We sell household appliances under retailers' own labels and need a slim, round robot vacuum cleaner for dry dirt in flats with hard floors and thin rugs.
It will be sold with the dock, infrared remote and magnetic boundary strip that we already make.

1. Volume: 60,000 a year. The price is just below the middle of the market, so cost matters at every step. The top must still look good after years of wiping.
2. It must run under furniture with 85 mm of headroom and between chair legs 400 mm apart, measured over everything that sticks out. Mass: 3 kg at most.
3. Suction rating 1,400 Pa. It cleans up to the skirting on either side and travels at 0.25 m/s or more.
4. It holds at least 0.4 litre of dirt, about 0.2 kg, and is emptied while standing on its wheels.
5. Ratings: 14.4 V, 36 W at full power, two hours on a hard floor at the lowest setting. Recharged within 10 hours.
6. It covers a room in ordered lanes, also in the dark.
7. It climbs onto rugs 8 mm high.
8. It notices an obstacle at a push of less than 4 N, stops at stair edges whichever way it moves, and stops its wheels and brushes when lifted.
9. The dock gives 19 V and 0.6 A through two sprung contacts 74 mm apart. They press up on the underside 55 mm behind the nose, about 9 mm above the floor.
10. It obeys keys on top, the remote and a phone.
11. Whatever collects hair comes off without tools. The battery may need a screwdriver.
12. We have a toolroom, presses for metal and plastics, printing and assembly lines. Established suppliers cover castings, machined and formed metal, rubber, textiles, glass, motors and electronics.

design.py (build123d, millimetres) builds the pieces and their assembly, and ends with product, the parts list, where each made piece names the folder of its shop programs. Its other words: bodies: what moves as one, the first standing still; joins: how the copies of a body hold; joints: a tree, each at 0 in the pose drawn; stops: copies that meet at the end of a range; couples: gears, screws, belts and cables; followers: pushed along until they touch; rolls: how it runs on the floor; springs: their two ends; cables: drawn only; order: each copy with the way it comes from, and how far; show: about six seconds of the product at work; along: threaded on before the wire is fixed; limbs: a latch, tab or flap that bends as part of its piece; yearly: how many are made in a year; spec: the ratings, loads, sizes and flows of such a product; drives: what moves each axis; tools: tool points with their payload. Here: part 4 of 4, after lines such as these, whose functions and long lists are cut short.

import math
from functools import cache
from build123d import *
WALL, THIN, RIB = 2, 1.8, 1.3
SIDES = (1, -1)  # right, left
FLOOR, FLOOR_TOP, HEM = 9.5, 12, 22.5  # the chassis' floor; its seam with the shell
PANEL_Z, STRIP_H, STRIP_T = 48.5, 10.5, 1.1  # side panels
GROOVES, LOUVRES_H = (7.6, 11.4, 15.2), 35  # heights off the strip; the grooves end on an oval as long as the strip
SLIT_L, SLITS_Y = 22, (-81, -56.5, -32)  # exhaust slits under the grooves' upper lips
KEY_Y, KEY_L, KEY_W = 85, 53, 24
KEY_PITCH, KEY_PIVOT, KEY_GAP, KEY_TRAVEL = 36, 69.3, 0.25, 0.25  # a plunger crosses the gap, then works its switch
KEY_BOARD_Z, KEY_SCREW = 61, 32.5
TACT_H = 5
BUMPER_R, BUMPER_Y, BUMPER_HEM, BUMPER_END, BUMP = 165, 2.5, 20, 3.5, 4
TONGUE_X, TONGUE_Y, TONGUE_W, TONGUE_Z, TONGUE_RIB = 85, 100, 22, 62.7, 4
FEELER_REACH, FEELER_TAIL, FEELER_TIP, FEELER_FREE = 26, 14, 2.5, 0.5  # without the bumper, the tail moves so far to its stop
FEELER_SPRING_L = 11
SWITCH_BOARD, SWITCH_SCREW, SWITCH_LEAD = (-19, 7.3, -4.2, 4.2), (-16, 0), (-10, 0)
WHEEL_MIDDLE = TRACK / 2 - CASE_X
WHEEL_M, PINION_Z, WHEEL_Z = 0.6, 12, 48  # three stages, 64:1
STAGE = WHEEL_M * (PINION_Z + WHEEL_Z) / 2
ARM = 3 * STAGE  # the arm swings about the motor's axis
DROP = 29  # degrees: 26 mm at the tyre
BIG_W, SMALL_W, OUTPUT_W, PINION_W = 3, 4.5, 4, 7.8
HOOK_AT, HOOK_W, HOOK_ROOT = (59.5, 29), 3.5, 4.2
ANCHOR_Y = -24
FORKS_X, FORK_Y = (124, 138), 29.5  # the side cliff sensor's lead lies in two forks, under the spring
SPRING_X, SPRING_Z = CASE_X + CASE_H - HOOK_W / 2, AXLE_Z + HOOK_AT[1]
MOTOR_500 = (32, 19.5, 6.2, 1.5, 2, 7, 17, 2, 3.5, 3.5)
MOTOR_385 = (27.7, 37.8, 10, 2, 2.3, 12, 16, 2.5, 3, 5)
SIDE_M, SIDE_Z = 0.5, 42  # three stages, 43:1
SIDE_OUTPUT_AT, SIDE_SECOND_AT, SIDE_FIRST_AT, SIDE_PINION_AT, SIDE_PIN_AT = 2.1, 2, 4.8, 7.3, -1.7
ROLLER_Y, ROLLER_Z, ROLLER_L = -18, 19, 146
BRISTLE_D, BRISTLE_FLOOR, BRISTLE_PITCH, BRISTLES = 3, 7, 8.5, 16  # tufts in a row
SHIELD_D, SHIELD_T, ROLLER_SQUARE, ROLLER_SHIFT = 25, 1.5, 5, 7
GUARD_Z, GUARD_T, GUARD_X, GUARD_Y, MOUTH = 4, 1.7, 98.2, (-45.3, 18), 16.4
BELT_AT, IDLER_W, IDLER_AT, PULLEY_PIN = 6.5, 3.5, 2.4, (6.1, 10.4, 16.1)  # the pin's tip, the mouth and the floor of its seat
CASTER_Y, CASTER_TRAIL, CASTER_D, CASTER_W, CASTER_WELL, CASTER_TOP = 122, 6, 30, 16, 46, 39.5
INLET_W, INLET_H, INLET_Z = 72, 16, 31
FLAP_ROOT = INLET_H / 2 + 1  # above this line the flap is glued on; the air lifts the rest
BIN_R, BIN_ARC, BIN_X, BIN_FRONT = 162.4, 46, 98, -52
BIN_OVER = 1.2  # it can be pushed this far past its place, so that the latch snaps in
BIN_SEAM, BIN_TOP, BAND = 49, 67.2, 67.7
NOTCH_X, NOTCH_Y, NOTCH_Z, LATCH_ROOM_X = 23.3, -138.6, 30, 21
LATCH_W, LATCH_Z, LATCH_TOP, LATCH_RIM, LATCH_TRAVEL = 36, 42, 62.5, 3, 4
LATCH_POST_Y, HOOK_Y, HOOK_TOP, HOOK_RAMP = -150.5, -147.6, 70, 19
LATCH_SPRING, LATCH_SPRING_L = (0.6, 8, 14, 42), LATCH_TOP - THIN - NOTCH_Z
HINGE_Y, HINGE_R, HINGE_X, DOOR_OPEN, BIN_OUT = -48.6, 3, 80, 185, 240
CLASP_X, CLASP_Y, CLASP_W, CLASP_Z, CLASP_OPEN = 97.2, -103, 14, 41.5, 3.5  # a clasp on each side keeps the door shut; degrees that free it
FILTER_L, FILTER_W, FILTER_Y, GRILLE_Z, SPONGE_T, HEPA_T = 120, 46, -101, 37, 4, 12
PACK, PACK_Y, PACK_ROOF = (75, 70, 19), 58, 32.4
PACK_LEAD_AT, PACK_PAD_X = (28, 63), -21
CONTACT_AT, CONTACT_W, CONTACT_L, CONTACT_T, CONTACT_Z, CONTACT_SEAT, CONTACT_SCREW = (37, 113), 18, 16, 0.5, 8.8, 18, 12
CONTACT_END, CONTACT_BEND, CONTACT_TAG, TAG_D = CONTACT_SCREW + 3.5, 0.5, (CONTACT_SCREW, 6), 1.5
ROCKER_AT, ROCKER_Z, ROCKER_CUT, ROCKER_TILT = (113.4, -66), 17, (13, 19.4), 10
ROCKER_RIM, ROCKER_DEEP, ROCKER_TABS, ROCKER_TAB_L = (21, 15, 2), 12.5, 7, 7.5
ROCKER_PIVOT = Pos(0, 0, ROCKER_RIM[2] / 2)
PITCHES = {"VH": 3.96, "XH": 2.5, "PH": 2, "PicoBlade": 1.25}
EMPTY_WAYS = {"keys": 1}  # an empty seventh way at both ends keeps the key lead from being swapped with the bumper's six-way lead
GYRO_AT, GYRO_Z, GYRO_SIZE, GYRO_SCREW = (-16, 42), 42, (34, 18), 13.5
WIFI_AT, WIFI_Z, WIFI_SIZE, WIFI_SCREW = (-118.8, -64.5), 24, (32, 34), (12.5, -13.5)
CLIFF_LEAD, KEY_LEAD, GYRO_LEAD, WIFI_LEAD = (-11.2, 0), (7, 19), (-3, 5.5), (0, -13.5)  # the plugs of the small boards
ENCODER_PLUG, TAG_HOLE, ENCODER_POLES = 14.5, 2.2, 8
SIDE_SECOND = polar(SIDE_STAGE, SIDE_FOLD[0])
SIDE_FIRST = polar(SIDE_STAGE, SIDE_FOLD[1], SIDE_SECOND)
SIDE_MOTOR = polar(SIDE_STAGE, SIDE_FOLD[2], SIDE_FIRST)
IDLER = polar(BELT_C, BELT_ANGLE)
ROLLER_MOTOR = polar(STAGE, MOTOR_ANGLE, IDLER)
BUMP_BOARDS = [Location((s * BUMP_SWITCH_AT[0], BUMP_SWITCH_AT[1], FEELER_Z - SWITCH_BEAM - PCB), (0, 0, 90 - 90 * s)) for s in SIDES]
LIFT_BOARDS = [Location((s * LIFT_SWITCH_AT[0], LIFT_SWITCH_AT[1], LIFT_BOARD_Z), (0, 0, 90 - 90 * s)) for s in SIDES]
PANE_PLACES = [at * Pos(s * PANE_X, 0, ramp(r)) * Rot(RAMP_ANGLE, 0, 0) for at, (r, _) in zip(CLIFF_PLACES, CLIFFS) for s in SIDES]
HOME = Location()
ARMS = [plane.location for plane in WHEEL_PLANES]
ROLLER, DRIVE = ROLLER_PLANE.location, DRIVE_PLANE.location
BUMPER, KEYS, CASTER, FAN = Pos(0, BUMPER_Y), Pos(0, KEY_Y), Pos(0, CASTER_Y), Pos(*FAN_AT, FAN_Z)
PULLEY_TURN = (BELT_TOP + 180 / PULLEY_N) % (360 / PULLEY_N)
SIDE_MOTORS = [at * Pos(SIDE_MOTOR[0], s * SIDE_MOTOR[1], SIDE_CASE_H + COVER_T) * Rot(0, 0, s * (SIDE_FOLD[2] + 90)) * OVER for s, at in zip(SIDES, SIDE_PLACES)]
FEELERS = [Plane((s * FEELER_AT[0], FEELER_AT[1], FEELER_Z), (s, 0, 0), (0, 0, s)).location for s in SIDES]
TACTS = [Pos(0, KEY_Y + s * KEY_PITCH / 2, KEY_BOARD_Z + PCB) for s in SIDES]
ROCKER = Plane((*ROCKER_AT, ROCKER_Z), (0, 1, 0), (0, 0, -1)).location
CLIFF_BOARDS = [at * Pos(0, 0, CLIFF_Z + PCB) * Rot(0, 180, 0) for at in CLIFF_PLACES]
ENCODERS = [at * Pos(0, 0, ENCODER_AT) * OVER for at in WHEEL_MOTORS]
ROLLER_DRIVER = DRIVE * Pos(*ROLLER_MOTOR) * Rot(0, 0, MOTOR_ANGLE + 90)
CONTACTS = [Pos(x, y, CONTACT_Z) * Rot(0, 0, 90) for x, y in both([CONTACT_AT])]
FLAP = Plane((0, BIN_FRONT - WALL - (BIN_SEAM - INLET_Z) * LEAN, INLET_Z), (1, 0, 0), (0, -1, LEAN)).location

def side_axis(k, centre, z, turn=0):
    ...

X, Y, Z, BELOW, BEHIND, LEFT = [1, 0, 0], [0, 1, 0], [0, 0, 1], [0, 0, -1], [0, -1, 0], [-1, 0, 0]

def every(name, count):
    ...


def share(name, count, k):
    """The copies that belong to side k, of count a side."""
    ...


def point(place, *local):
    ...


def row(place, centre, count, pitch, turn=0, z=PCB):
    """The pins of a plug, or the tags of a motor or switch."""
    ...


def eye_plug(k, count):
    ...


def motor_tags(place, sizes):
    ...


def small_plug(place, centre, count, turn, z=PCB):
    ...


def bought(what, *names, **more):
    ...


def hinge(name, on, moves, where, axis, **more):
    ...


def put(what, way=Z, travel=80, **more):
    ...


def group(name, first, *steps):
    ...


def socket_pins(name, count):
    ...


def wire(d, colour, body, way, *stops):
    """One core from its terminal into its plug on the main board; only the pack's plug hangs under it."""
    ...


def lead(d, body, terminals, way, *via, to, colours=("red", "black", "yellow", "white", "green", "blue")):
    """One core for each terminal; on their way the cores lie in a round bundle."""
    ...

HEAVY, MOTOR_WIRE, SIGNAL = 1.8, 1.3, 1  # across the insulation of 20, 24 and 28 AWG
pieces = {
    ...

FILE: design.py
    **bought("ISO2338 2x16", "Wheel gear pin"), **bought("ISO2338 2x14", "Brush gear pin"),
    **bought("ISO2338 3x12", "Axle pin"), **bought("ISO2338 3x18", "Gear pulley pin"), **bought("ISO2338 3x10", "Roller pulley pin"),
    **bought("ISO2338 4x12", "Roller pin"),
    **bought("TAPPING 2.9x9.5", "Shell screw", "Bumper screw", "Arm screw", "Hub screw", "Housing screw", "Drive case screw", "Fan screw", "Duct screw",
             "Latch screw", "Battery cover screw", "Main board screw"),
    **bought("TAPPING 2.9x13", "Brush case screw", "Hood screw"),
    **bought("TAPPING 2.2x9.5", "Button board screw", "Wheel case screw", "Drive plate screw"),
    **bought("TAPPING 2.2x6.5", "Sensor board screw", "Contact screw", "Cliff board screw", "Gyroscope screw", "WiFi screw", "Bump switch screw", "Lift switch screw"),
    # the motors' screws come with a locking patch
    **bought("ISO7045 M3x5", "Wheel motor screw"), **bought("ISO7045 M2x5", "Brush motor screw"), **bought("ISO7045 M2.5x5", "Roller motor screw"),
}

bodies = {
    "chassis": ["Chassis-1"],
    "bumper": ["Bumper-1", "Bumper window-1", *every("Side sensor board", 2), "Centre sensor board-1", *every("Sensor board screw", 6)],
    "roller": ["Roller core-1", "Roller blade-1", *every("Roller tuft", 2 * BRISTLES), "Roller drive end-1", "Roller idle end-1", "Roller pin-1", "Roller pulley-1",
               "Drive bearing inner ring-1", "Cap bearing inner ring-1"],
    "gear pulley": ["Gear pulley-1"], "roller rotor": ["Roller motor shaft-1", "Roller pinion-1"], "impeller": ["Fan impeller-1"],
    "caster": ["Caster fork-1", "Caster axle-1"], "caster wheel": ["Caster wheel-1"], "key cap": ["Key cap-1"], "rocker": ["Main switch rocker-1"],
    "bin": ["Dust bin-1", *every("Door pin", 2), "Filter frame-1", "Bin seal-1", "Filter sponge-1", "HEPA filter-1", "Filter seal-1", "Inlet flap-1", "Latch spring-1"],
    "door": ["Bin door-1"], "latch": ["Bin latch-1", "Latch washer-1", "Latch screw-1"],
}
KEY_TILT = round(math.degrees((KEY_GAP + KEY_TRAVEL) / (KEY_PITCH / 2 + 1.4)), 2)
joints = [
    # only its straight stroke is a joint; struck on a flank, it also swings and gives sideways in its slots, and works that side's switch
    {"name": "bumper", "type": "slide", "on": "chassis", "moves": "bumper", "at": [0, TONGUE_Y, TONGUE_Z], "axis": BEHIND, "range": [0, BUMP]},
    hinge("roller", "chassis", "roller", point(ROLLER), LEFT),
    hinge("gear pulley", "chassis", "gear pulley", point(DRIVE, *IDLER, BELT_AT), LEFT),
    hinge("roller rotor", "chassis", "roller rotor", point(DRIVE, *ROLLER_MOTOR, 0), LEFT),
    hinge("fan", "chassis", "impeller", point(FAN), BELOW),
    hinge("caster", "chassis", "caster", (0, CASTER_Y, CASTER_TOP), Z),
    hinge("caster wheel", "caster", "caster wheel", (0, CASTER_Y - CASTER_TRAIL, CASTER_D / 2), LEFT),
    # one cap rocks onto either key
    hinge("keys", "chassis", "key cap", (0, KEY_Y, KEY_PIVOT), X, range=[-KEY_TILT, KEY_TILT]),
    hinge("main switch", "chassis", "rocker", point(ROCKER * ROCKER_PIVOT), LEFT, range=[0, 2 * ROCKER_TILT], holds_by=["Main switch-1", "Main switch rocker-1"]),
    {"name": "bin", "type": "slide", "on": "chassis", "moves": "bin", "at": [0, FILTER_Y, FLOOR_TOP], "axis": BEHIND, "range": [-BIN_OVER, BIN_OUT], "comes_out": True,
     "after": {"latch": LATCH_TRAVEL}},
    {"name": "latch", "type": "slide", "on": "bin", "moves": "latch", "at": [0, LATCH_POST_Y, LATCH_Z], "axis": BELOW, "range": [0, LATCH_TRAVEL]},
    # the door opens once the bin is out and both clasps are lifted
    hinge("door", "bin", "door", (0, HINGE_Y, BIN_SEAM), LEFT, range=[0, DOOR_OPEN], holds_by="hand",
          after={"bin": BIN_OUT, "right clasp": CLASP_OPEN, "left clasp": CLASP_OPEN}),
]
joins = [
    ["Top plate-1", "Upper shell-1", "glue"], ["Key ring-1", "Upper shell-1", "glue"], ["Right side strip-1", "Upper shell-1", "glue"], ["Left side strip-1", "Upper shell-1", "glue"],
    ["Bumper window-1", "Bumper-1", "glue"], *[[c, "Button board-1", "solder"] for c in every("Key switch", 2)],
    ["Roller pinion-1", "Roller motor shaft-1", "press"], ["Gear pulley pin-1", "Drive case-1", "press"], ["Roller pulley pin-1", "Drive plate-1", "press"],
    ["Drive bearing outer ring-1", "Drive case-1", "press"], ["Drive bearing inner ring-1", "Roller pulley-1", "press"],
    ["Cap bearing outer ring-1", "Bearing cap-1", "press"], ["Cap bearing inner ring-1", "Roller pin-1", "press"], ["Roller pin-1", "Roller idle end-1", "press"],
    *[[c, "Roller core-1", "glue"] for c in ("Roller drive end-1", "Roller idle end-1")], ["Roller blade-1", "Roller core-1", "overmould"],
    *[[c, "Roller core-1", "press"] for c in every("Roller tuft", 2 * BRISTLES)],
    *[[c, "Chassis-1", "glue"] for c in every("Cliff window", len(PANE_PLACES))],
    ["Roller guard-1", "Roller housing-1", "snap"], ["Guard lip-1", "Roller guard-1", "glue"],
    ["Caster stem-1", "Chassis-1", "snap"], ["Caster axle-1", "Caster fork-1", "press"], ["Main switch-1", "Chassis-1", "snap"],
    # the lid is welded by ultrasound; "glue" on foam and under the glass is adhesive tape
    ["Air duct lid-1", "Air duct-1", "weld"], ["Fan gasket-1", "Fan-1", "glue"], ["Outlet gasket-1", "Air duct-1", "glue"], ["Inlet gasket-1", "Roller housing-1", "glue"],
    ["Snout gasket-1", "Air duct-1", "glue"], ["Exhaust filter sponge-1", "Air duct-1", "glue"],
    *[[c, "Dust bin-1", "press"] for c in every("Door pin", 2)], ["Bin seal-1", "Filter frame-1", "glue"], ["Inlet flap-1", "Dust bin-1", "glue"],
    ["Battery pad-1", "Battery-1", "glue"], ["Key cushion-1", "Button board-1", "glue"], ["Filter seal-1", "HEPA filter-1", "glue"],
]
couples = [
    {"follows": "gear pulley", "drive": "roller", "between": ["Gear pulley-1", "Roller pulley-1"], "belt": "Belt-1"},
    {"follows": "roller rotor", "drive": "gear pulley", "ratio": -WHEEL_Z / PINION_Z, "between": ["Roller pinion-1", "Gear pulley-1"]},
]
# Ratings at the joint: the motor's torque at best efficiency and at the board's current limit, through its gearing at 90% a stage.
drives = [
    {"joint": "roller", "by": ["Roller motor-1", "Roller motor shaft-1"], "rated": 0.048, "peak": 0.13, "speed": 7600},
    {"joint": "fan", "by": ["Fan-1", "Fan impeller-1"], "rated": 0.0055, "peak": 0.011, "speed": 114000},
]
stops = [
    {"joint": "bumper", "at": 0, "between": ["Bumper-1", "Upper shell-1"]}, {"joint": "bumper", "at": BUMP, "between": ["Bumper-1", "Chassis-1"]},
    {"joint": "latch", "at": 0, "between": ["Latch washer-1", "Dust bin-1"]}, {"joint": "latch", "at": LATCH_TRAVEL, "between": ["Bin latch-1", "Dust bin-1"]},
    {"joint": "bin", "at": -BIN_OVER, "between": ["Dust bin-1", "Chassis-1"]}, {"joint": "door", "at": DOOR_OPEN, "between": ["Bin door-1", "Dust bin-1"]},
]
springs = [{"copy": "Latch spring-1", "from": ["bin", [0, LATCH_POST_Y, NOTCH_Z]], "to": ["latch", [0, LATCH_POST_Y, NOTCH_Z + LATCH_SPRING_L]]}]
limbs = [{"name": "flap", "of": "Inlet flap-1", "box": [[-INLET_W, -INLET_H, -1], [INLET_W, FLAP_ROOT, 2]], "at": point(FLAP, 0, FLAP_ROOT, 0), "axis": LEFT, "range": [0, 60]}]
followers, modules, corners, cables = [], [], [], []

for k, (side, s) in enumerate(zip(("right", "left"), SIDES)):
    Side, n, out, inward, axle = side.title(), k + 1, [s, 0, 0], [-s, 0, 0], ARMS[k]
    case, hood_copy, brush_case, brush_cover, brush_hub = (f"{Side} {name}-1" for name in ("wheel case", "wheel hood", "brush case", "brush cover", "brush hub"))
    gears, pins, brush_gears, brush_pins = (share(name, 2, k) for name in ("Wheel gear", "Wheel gear pin", "Brush gear", "Brush gear pin"))
    arm, wheel, brush, key = f"{side} arm", f"{side} wheel", f"{side} brush", ("home key", "power key")[k]
    wheel_train = [(wheel, f"Wheel output gear-{n}"), (f"{wheel} gear 2", gears[0]), (f"{wheel} gear 1", gears[1]), (f"{wheel} rotor", f"Wheel pinion-{n}")]
    brush_train = [(brush, f"Brush output gear-{n}"), (f"{brush} gear 2", brush_gears[0]), (f"{brush} gear 1", brush_gears[1]), (f"{brush} rotor", f"Brush pinion-{n}")]

    bodies |= {name: [gear] for name, gear in wheel_train + brush_train}
    bodies[arm] = [case, *[f"{name}-{n}" for name in ("Wheel case cover", "Wheel motor", "Encoder board", "Axle pin", "Axle bush")], *pins,
                   *share("Wheel case screw", 4, k), *share("Wheel motor screw", 2, k)]
    bodies[wheel] += [f"Wheel hub-{n}", f"Tyre-{n}", f"Hub screw-{n}"]
    bodies[f"{wheel} rotor"] += [f"Wheel motor shaft-{n}", f"Encoder magnet-{n}"]
    bodies[brush] += [brush_hub, *share("Bristle tuft", 3, k)]
    bodies[f"{brush} rotor"] += [f"Brush motor shaft-{n}"]
    bodies |= {f"{side} bumper arm": [f"Bumper arm-{n}"], key: [f"Key switch button-{n}"]}

    joints += [
        hinge(arm, "chassis", arm, point(axle, ARM, 0, 0), X, range=[0, DROP], lifted=True),
        *[hinge(name, arm, name, point(axle, j * STAGE, 0, WHEEL_MIDDLE if j == 0 else SMALL_W), LEFT) for j, (name, _) in enumerate(wheel_train)],
        *[hinge(name, "chassis", name, point(side_axis(k, c, SIDE_FIRST_AT)), [0, 0, s]) for (name, _), c in zip(brush_train, ((0, 0), SIDE_SECOND, SIDE_FIRST, SIDE_MOTOR))],
        hinge(f"{side} bumper arm", "chassis", f"{side} bumper arm", point(FEELERS[k]), [0, 0, -s], range=[0, 9.5]),
        {"name": key, "type": "slide", "on": "chassis", "moves": key, "at": point(TACTS[k], 0, 0, TACT_H), "axis": BELOW, "range": [0, KEY_TRAVEL]},
    ]
    followers += [
        {"joint": f"{side} bumper arm", "between": [f"Bumper arm-{n}", "Bumper-1"], "toward": -1},
        {"joint": key, "between": [f"Key switch button-{n}", "Key cap-1"], "toward": -1},
    ]
    clasp_x, clasp_root = sorted((s * (CLASP_X - THIN - 1), s * BIN_X)), BIN_TOP - THIN - 1.5
    limbs += [{"name": f"{side} clasp", "of": "Bin door-1", "box": [[clasp_x[0], CLASP_Y - CLASP_W / 2 - 1, CLASP_Z - 1], [clasp_x[1], CLASP_Y + CLASP_W / 2 + 1, clasp_root]],
               "at": [s * (CLASP_X - THIN / 2), CLASP_Y, clasp_root], "axis": [0, -s, 0], "range": [0, CLASP_OPEN]}]
    for train, teeth in ((wheel_train, WHEEL_Z), (brush_train, SIDE_Z)):
        couples += [{"follows": b[0], "drive": a[0], "ratio": -teeth / PINION_Z, "between": [b[1], a[1]]} for a, b in zip(train, train[1:])]
    drives += [{"joint": wheel, "by": [f"Wheel motor-{n}", f"Wheel motor shaft-{n}"], "rated": 0.15, "peak": 0.44, "speed": 530},
               {"joint": brush, "by": [f"Brush motor-{n}", f"Brush motor shaft-{n}"], "rated": 0.035, "peak": 0.12, "speed": 900}]
    stops += [{"joint": arm, "at": end, "between": [case, hood_copy]} for end in (0, DROP)]
    stops += [{"joint": "keys", "at": -s * KEY_TILT, "between": ["Key cap-1", f"Key switch button-{n}"]}]  # the switch bottoms
    springs += [
        {"copy": f"Wheel spring-{n}", "from": ["chassis", [s * SPRING_X, ANCHOR_Y, SPRING_Z]], "to": [arm, [s * SPRING_X, HOOK_AT[0], SPRING_Z]]},
        {"copy": f"Bumper spring-{n}", "from": [f"{side} bumper arm", point(FEELERS[k], -FEELER_TAIL, 1.5, 0)],
         "to": ["chassis", point(FEELERS[k], -FEELER_TAIL, 1.5 + FEELER_SPRING_L, 0)]},
    ]
    joins += [
        *[[pin, case, "press"] for pin in (*pins, f"Axle bush-{n}")], [f"Axle pin-{n}", f"Wheel case cover-{n}", "press"],
        [f"Tyre-{n}", f"Wheel hub-{n}", "press"],  # stretched over the rim and its teeth
        [f"Wheel pinion-{n}", f"Wheel motor shaft-{n}", "press"], [f"Encoder magnet-{n}", f"Wheel motor shaft-{n}", "glue"], [f"Encoder board-{n}", f"Wheel motor-{n}", "solder"],
        *[[pin, brush_case, "press"] for pin in brush_pins], [f"Brush pinion-{n}", f"Brush motor shaft-{n}", "press"], [brush_hub, f"Brush output gear-{n}", "snap"],
        *[[tuft_copy, brush_hub, "glue"] for tuft_copy in share("Bristle tuft", 3, k)],
        *[[f"{name} switch-{n}", f"{name} switch board-{n}", "solder"] for name in ("Bump", "Lift")],
    ]
    modules += [
        group(f"{wheel} motor", [f"Wheel motor-{n}", f"Wheel motor shaft-{n}"], put(f"Encoder board-{n}", inward, 20), put(f"Encoder magnet-{n}", inward, 20)),
        group(f"{wheel} cover", f"Wheel case cover-{n}", put(f"Axle pin-{n}", inward, 20)),
        group(f"{side} tyre", f"Wheel hub-{n}", put(f"Tyre-{n}", out, 30)),
        group(f"{wheel} module", case, put([*pins, f"Axle bush-{n}"], out, 40), put(f"@{wheel} motor", inward, 50), put(share("Wheel motor screw", 2, k), out, 30),
              *[put(gear, out, 40) for _, gear in wheel_train], put(f"@{wheel} cover", out, 30), put(share("Wheel case screw", 4, k), out, 30),
              put(f"@{side} tyre", inward, 50), put(f"Hub screw-{n}", inward, 50)),
        group(f"{brush} motor", brush_cover, put([f"Brush motor-{n}", f"Brush motor shaft-{n}"], Z, 20), put(share("Brush motor screw", 2, k), BELOW, 20),
              put(f"Brush pinion-{n}", BELOW, 20)),
        group(f"{brush} gearbox", brush_case, put(brush_pins, Z, 30), *[put(gear, Z, 40) for _, gear in brush_train[:3]], put(f"@{brush} motor", Z, 30)),
        put(f"@{brush} gearbox"), put(share("Brush case screw", 3, k)),
        put(f"@{wheel} module"), put(hood_copy), put(share("Hood screw", 3, k)),
        *[step for name in ("Lift", "Bump") for step in (group(f"{side} {name.lower()} switch", f"{name} switch board-{n}", put(f"{name} switch-{n}", Z, 15)),
                                                         put(f"@{side} {name.lower()} switch"), put(f"{name} switch screw-{n}"))],
        put(f"Bumper arm-{n}"), put(f"Arm washer-{n}"), put(f"Arm screw-{n}"),
        put(f"Wheel spring-{n}", Z, 30), put(f"Bumper spring-{n}"),  # one is stretched over its hooks, the other squeezed onto its peg
    ]
    corners += [group(brush, brush_hub, put(share("Bristle tuft", 3, k), Z, 15)), put(f"@{brush}", BELOW, 30)]

    def sided(*points):
        return [(s * x, y, z) for x, y, z in points]

    front_cliff, side_cliff = (small_plug(CLIFF_BOARDS[j], CLIFF_LEAD, 5, 270, 0) for j in (k, k + 2))
    lift, bump = (small_plug(boards[k], SWITCH_LEAD, 3, 90) for boards in (LIFT_BOARDS, BUMP_BOARDS))
    to_eyes = (((136, 67.5, 66), (127, 80, 66.5), (117, 91, 67), (104, 83, 68), (88, 70, 68), (66, 56, 68), (40, 51, 68), (24, 56, 68), (23, 69, 68.4), (38, 75, 68.4), (50, 82, 68.4),
                (49, 93, 66)),
               ((-74, 136, 66), (-61, 130, 67), (-57, 113, 68), (-62, 92, 68), (-62, 66, 68), (-55, 47, 68), (-43, 44, 68), (-37, 58, 68), (-37, 78, 68), (-40, 93, 66)))[k]
    cables += [
        *lead(MOTOR_WIRE, arm, row(ENCODERS[k], (ENCODER_PLUG, 0), 6, PITCHES["PH"], 90), inward, *sided((75, 68, 45), (71, 75, 58), (63, 84, 64)), to=f"{side} wheel"),
        *lead(SIGNAL, "chassis", lift, Z, *sided((107, 41, 64), (96, 58, 62), (78, 78, 60), (63, 96, 62)), to=f"{side} lift"),
        *lead(MOTOR_WIRE, "chassis", motor_tags(SIDE_MOTORS[k], MOTOR_500), Z, *sided((66, 99, 62), (60, 106, 64.5)), to=f"{side} brush"),
        *lead(SIGNAL, "chassis", side_cliff, Z, *sided((149, 25, 40), (146, FORK_Y, 50), (140, FORK_Y, 55.3), (131, FORK_Y, 55.3), (122, FORK_Y, 55.8),
                                                       (110, FORK_Y + 0.5, 56.5), (97, 33, 58), (86, 50, 64.5), (70, 66, 65), (51, 81, 64)), to=f"{side} side cliff"),
        *lead(SIGNAL, "chassis", front_cliff, Z, *sided((30, 143.5, 44), (29, 143, 57), (33, 138, 63.5)), to=f"{side} front cliff"),
        *lead(SIGNAL, "chassis", bump, Z, *sided((77, 117, 40), (69, 116, 53), (59, 115, 63), (49, 112, 63.5)), to=f"{side} bump"),
        *lead(SIGNAL, "bumper", eye_plug(k, 5), Z, *to_eyes, to=f"{side} eyes"),
    ]

# Supply: the pack gives 14.4 V (16.8 V full) and 5.2 A, through VH plugs (7 A), a 6.3 A fuse and the 10 A main switch. Full suction takes 2.45 A, and all limits together 4.95 A.
# That is 36 W and one hour; the two hours are those of the lowest fan level on a hard floor: fan 0.3, roller 0.4, wheels 0.3, brushes 0.15 and logic 0.1 A.
# The dock's 19 V, 0.6 A comes in by the two contacts ("dock"). A MAX1873 charger holds 16.8 V and 0.47 A by itself, so it wakes a flat pack; the controller can only stop it.
# A step-down converter makes 3.3 V, 0.6 A, from the pack or the dock. In standby two switches cut off the fan, the encoders and the sensors.
# Wheel motors, 0.2 A running: one DRV8870 bridge each, limited to 0.6 A, with their Hall encoders on the same lead ("wheel"); a dropped wheel ("lift") stops all drives.
# The controller starts the wheels at 0.5 m/s2, a third of what would lift the caster with a full bin.
# Roller motor, 0.7 A running, cut off at 2 A ("roller"), and brush motors, 0.1 A, cut off at 0.3 A ("brush"): one low-side MOSFET and one shunt each.
# Fan, 1 A: its own driver, with PWM and speed lines ("fan"). Cliff, infrared, bump, key, gyroscope and radio leads run on 3.3 V to the controller's inputs.
# Four receivers hear dock and remote ("eyes"); a linear Hall sensor on each cliff board reads the 2 mT of a boundary strip as 120 mV.
# The pack's lead lies in a loop under the main board. Those of keys and bumper lie in loops over it, and let the top rise 150 mm for plugging.
dock_tags, dock_pins = [point(at, *CONTACT_TAG, CONTACT_SEAT + CONTACT_T - CONTACT_Z) for at in CONTACTS], socket_pins("dock", 3)
cables += [
    *lead(HEAVY, "chassis", row(HOME, PACK_LEAD_AT, 3, HEAVY, z=FLOOR_TOP + PACK[2]), Z, (29, 66, 40), (33, 78, 42), (28, 91, 39), (12, 94, 37.5), (-8, 90, 39), (-17, 76, 42), (-12, 60, 45),
          (0, 53, 47), (10, 58, 47), (12, 72, 47), to="battery", colours=("black", "white", "red")),
    *lead(HEAVY, "chassis", row(ROCKER, (ROCKER_TABS / 2, 0), 2, ROCKER_TABS, z=-ROCKER_DEEP - ROCKER_TAB_L), Z, (109, -59, 46), (105.9, -50, 45), (104, -41.5, 42), (96, -38.5, 38),
          (92, -27, 35), (92, 0, 36), (94, 12, 49), (92, 24, 60), (80, 48, 60.5), (56, 54, 61), (36, 52, 60), (29, 58, 58.5), (29, 67, 58.5), to="switch", colours=("red", "red")),
    wire(MOTOR_WIRE, "black", "chassis", Z, dock_tags[0], (31, 130, 37), (18, 141, 46), (-4, 144, 48), (-12, 144.5, 57), (-17.5, 139, 64.5), dock_pins[2]),
    wire(MOTOR_WIRE, "red", "chassis", Z, dock_tags[1], (-38, 129, 35), (-26, 140, 46), (-18, 145, 57), (-22, 139.5, 64.5), dock_pins[0]),
    *lead(MOTOR_WIRE, "chassis", row(FAN, (0, 14), 4, MOTOR_WIRE, z=-9), Y, (55, 51.5, 35.5), (50, 58, 45), (46, 59, 56), (43, 64, 64), to="fan"),
    *lead(MOTOR_WIRE, "chassis", motor_tags(ROLLER_DRIVER, MOTOR_385), X, (-28.5, 33, 53), (-36, 55, 62), (-40, 65, 64), to="roller"),
    *lead(SIGNAL, "chassis", small_plug(Pos(*GYRO_AT, GYRO_Z), GYRO_LEAD, 5, 180), Z, (-19, 54, 57), (-18, 65, 61), to="gyro"),
    *lead(SIGNAL, "chassis", small_plug(Pos(*WIFI_AT, WIFI_Z), WIFI_LEAD, 4, 0), Z, (-117, -68, 50), (-106, -42, 60), (-86, -26, 62), (-50, -8, 63), (-27, 20, 64), (-28, 52, 64),
          (-29, 65, 62), to="wifi"),
    *lead(SIGNAL, "chassis", small_plug(KEYS, KEY_LEAD, 6 + EMPTY_WAYS["keys"], 270, KEY_BOARD_Z - 0.8)[:6], X, (18, 102.5, 60), (23, 93, 63), (21, 76, 65), (23, 61, 65),
          (33, 57, 65), (37, 70, 65.5), (35, 92, 67), (33, 112, 66.5), (23, 124, 66), (14, 130, 63), to="keys"),
    *lead(SIGNAL, "bumper", eye_plug(2, 6), Z, (-26, 148, 65), (-28, 134, 66.8), (-31, 112, 68), (-31, 88, 68), (-31, 62, 68), (-26, 48, 68), (-20, 58, 66.5), (-20, 84, 66),
          (-20, 112, 66), (-13, 127, 64), to="centre eyes"),
]

order = [
    {"put": ["Chassis-1"]}, put(every("Charging contact", 2)), put(every("Contact screw", 4)), put(["Main switch-1", "Main switch rocker-1"], BELOW, 30),
    put(every("Cliff window", len(PANE_PLACES)), BELOW, 20), put(every("Cliff sensor board", 4)), put(every("Cliff board screw", 4)),
    group("roller drive", "Drive case-1", put(["Drive bearing outer ring-1", "Drive bearing inner ring-1"], LEFT, 30), put("Gear pulley pin-1", LEFT, 30),
          put(["Roller motor-1", "Roller motor shaft-1"], X, 30), put(every("Roller motor screw", 2), LEFT, 30), put("Roller pinion-1", LEFT, 30),
          put("Gear pulley-1", LEFT, 30), put("Roller pulley-1", LEFT, 30), put("Belt-1", LEFT, 30)),
    group("drive plate", "Drive plate-1", put("Roller pulley pin-1", X, 20)),
    group("roller housing", "Roller housing-1", put("Inlet gasket-1", BEHIND, 20), put("@roller drive", LEFT, 70), put(every("Drive case screw", 2), LEFT, 40),
          put("@drive plate", LEFT, 30), put(every("Drive plate screw", 3), LEFT, 30)),
    put("@roller housing"), put(every("Housing screw", 3), BELOW, 30),
    *modules,
    put(every("Fan mount", 3)), put(["Fan-1", "Fan impeller-1"]), put(every("Fan washer", 3)), put(every("Fan screw", 3)), put("Fan gasket-1"),
    group("air duct", "Air duct-1", put("Exhaust filter sponge-1", Z, 20), put("Air duct lid-1", Z, 20), put("Outlet gasket-1", BEHIND, 20), put("Snout gasket-1", Y, 20)),
    put("@air duct"), put(every("Duct screw", 3)),
    put(["Gyroscope board-1", "WiFi board-1", "Main board-1"]), put([*every("Gyroscope screw", 2), *every("WiFi screw", 2), *every("Main board screw", 4)]),
    group("HEPA", "HEPA filter-1", put("Filter seal-1", Z, 20)),
    group("filter", "Filter frame-1", put("Bin seal-1", Z, 30), put("Filter sponge-1", Z, 30), put("@HEPA", Z, 30)),
    group("bin", "Dust bin-1", put("Inlet flap-1", Z, 40), put("@filter", Z, 30), put("Latch spring-1", Z, 40), put("Bin latch-1", Z, 50), put("Latch washer-1", BELOW, 30),
          put("Latch screw-1", BELOW, 30), put("Bin door-1", Z, 30), put("Door pin-1", X, 40), put("Door pin-2", LEFT, 40)),
    put("@bin", BEHIND, BIN_OUT),
    group("bumper", "Bumper-1", put("Bumper window-1", Y, 170), put([*every("Side sensor board", 2), "Centre sensor board-1"], BELOW, 60), put(every("Sensor board screw", 6), BELOW, 60)),
    group("button board", "Button board-1", *[put([f"Key switch-{n}", f"Key switch button-{n}"], Z, 15) for n in (1, 2)], put("Key cushion-1", Z, 15)),
    group("top", "Upper shell-1", put("Right side strip-1", X, 60), put("Left side strip-1", LEFT, 60), put("Top plate-1", Z, 20), put("Key ring-1", Z, 20),
          put("Key cap-1", BELOW, 70), put("Lamp seat-1", BELOW, 70), put("@button board", BELOW, 70), put(every("Button board screw", 2), BELOW, 70),
          put("@bumper", BELOW, 70), put(every("Bumper washer", 2), BELOW, 70), put(every("Bumper screw", 2), BELOW, 70)),
    put("@top"), put(every("Shell screw", 6), BELOW, 80),
    group("battery", "Battery-1", put("Battery pad-1", Z, 10)), put("@battery", BELOW, 40), put("Battery cover-1", BELOW, 30), put(every("Battery cover screw", 2), BELOW, 30),
    group("caster", "Caster fork-1", put("Caster stem-1", BELOW, 40), put("Caster wheel-1", BELOW, 30), put("Caster axle-1", LEFT, 40)), put("@caster", BELOW, 50),
    group("bearing cap", "Bearing cap-1", put(["Cap bearing outer ring-1", "Cap bearing inner ring-1"], LEFT, 15)),
    # the core comes out of the second mould with its blades on
    group("roller", "Roller core-1", {"put": ["Roller blade-1"], "in_place": "poured"}, put("Roller drive end-1", LEFT, 20), put("Roller idle end-1", X, 20), put("Roller pin-1", X, 20),
          *[put(share("Roller tuft", BRISTLES, j), point(Rot(0, 90, 0) * Rot(0, 0, 180 * (j + 1) - PULLEY_TURN), 0, 1, 0), 20) for j in (0, 1)], put("@bearing cap", X, 20)),
    {"put": ["@roller"], "path": [[ROLLER_SHIFT, 0, 0], [0, 0, -50]]},
    group("guard", "Roller guard-1", put("Guard lip-1", BELOW, 15)), put("@guard", BELOW, 30),
    *corners,
]

SWEEP = {"right brush": 1080, "left brush": 1080, "roller": 2880, "fan": 3600}
product = {
    "name": "Slim round robot vacuum",
    "yearly": 60000,
    "pieces": pieces, "bodies": bodies, "joins": joins, "joints": joints, "stops": stops, "couples": couples, "followers": followers, "springs": springs,
    "limbs": limbs,
    "drives": drives, "cables": cables, "order": order,
    "rolls": {"along": Y, "wheels": [["right wheel", "Tyre-1"], ["left wheel", "Tyre-2"], ["caster wheel", "Caster wheel-1"]]},
    "tools": [{"on": "Dust bin-1", "at": [0, FILTER_Y, INLET_Z], "payload_kg": 0.2}],
    "show": [
        {"move": {"roll": 300, "flap": 60, **SWEEP}, "seconds": 2.4, "steady": True},
        {"move": {"bumper": BUMP}, "seconds": 0.3},
        {"move": {"bumper": 0, "roll": 180, "caster": 180, **{joint: 1.4 * turn for joint, turn in SWEEP.items()}}, "seconds": 1},
        {"move": {"latch": LATCH_TRAVEL, "flap": 0}, "seconds": 0.3},
        {"move": {"bin": BIN_OUT}, "seconds": 1},
        {"move": {"latch": 0, "right clasp": CLASP_OPEN, "left clasp": CLASP_OPEN}, "seconds": 0.2},
        {"move": {"door": 120}, "seconds": 0.9},
    ],
    "spec": {"size": [330, 330, 76], "grams": 2400, "volts": 14.4, "watts": 36, "run_hours": 2,
             # the 0.014 bar is suction
             "flows": [{"of": "air", "bar": 0.014, "in": [0, ROLLER_Y - MOUTH + 2, FLOOR], "out": [137, SLITS_Y[0], PANEL_Z + GROOVES[0]], "open": {"flap": 60}}]},
}
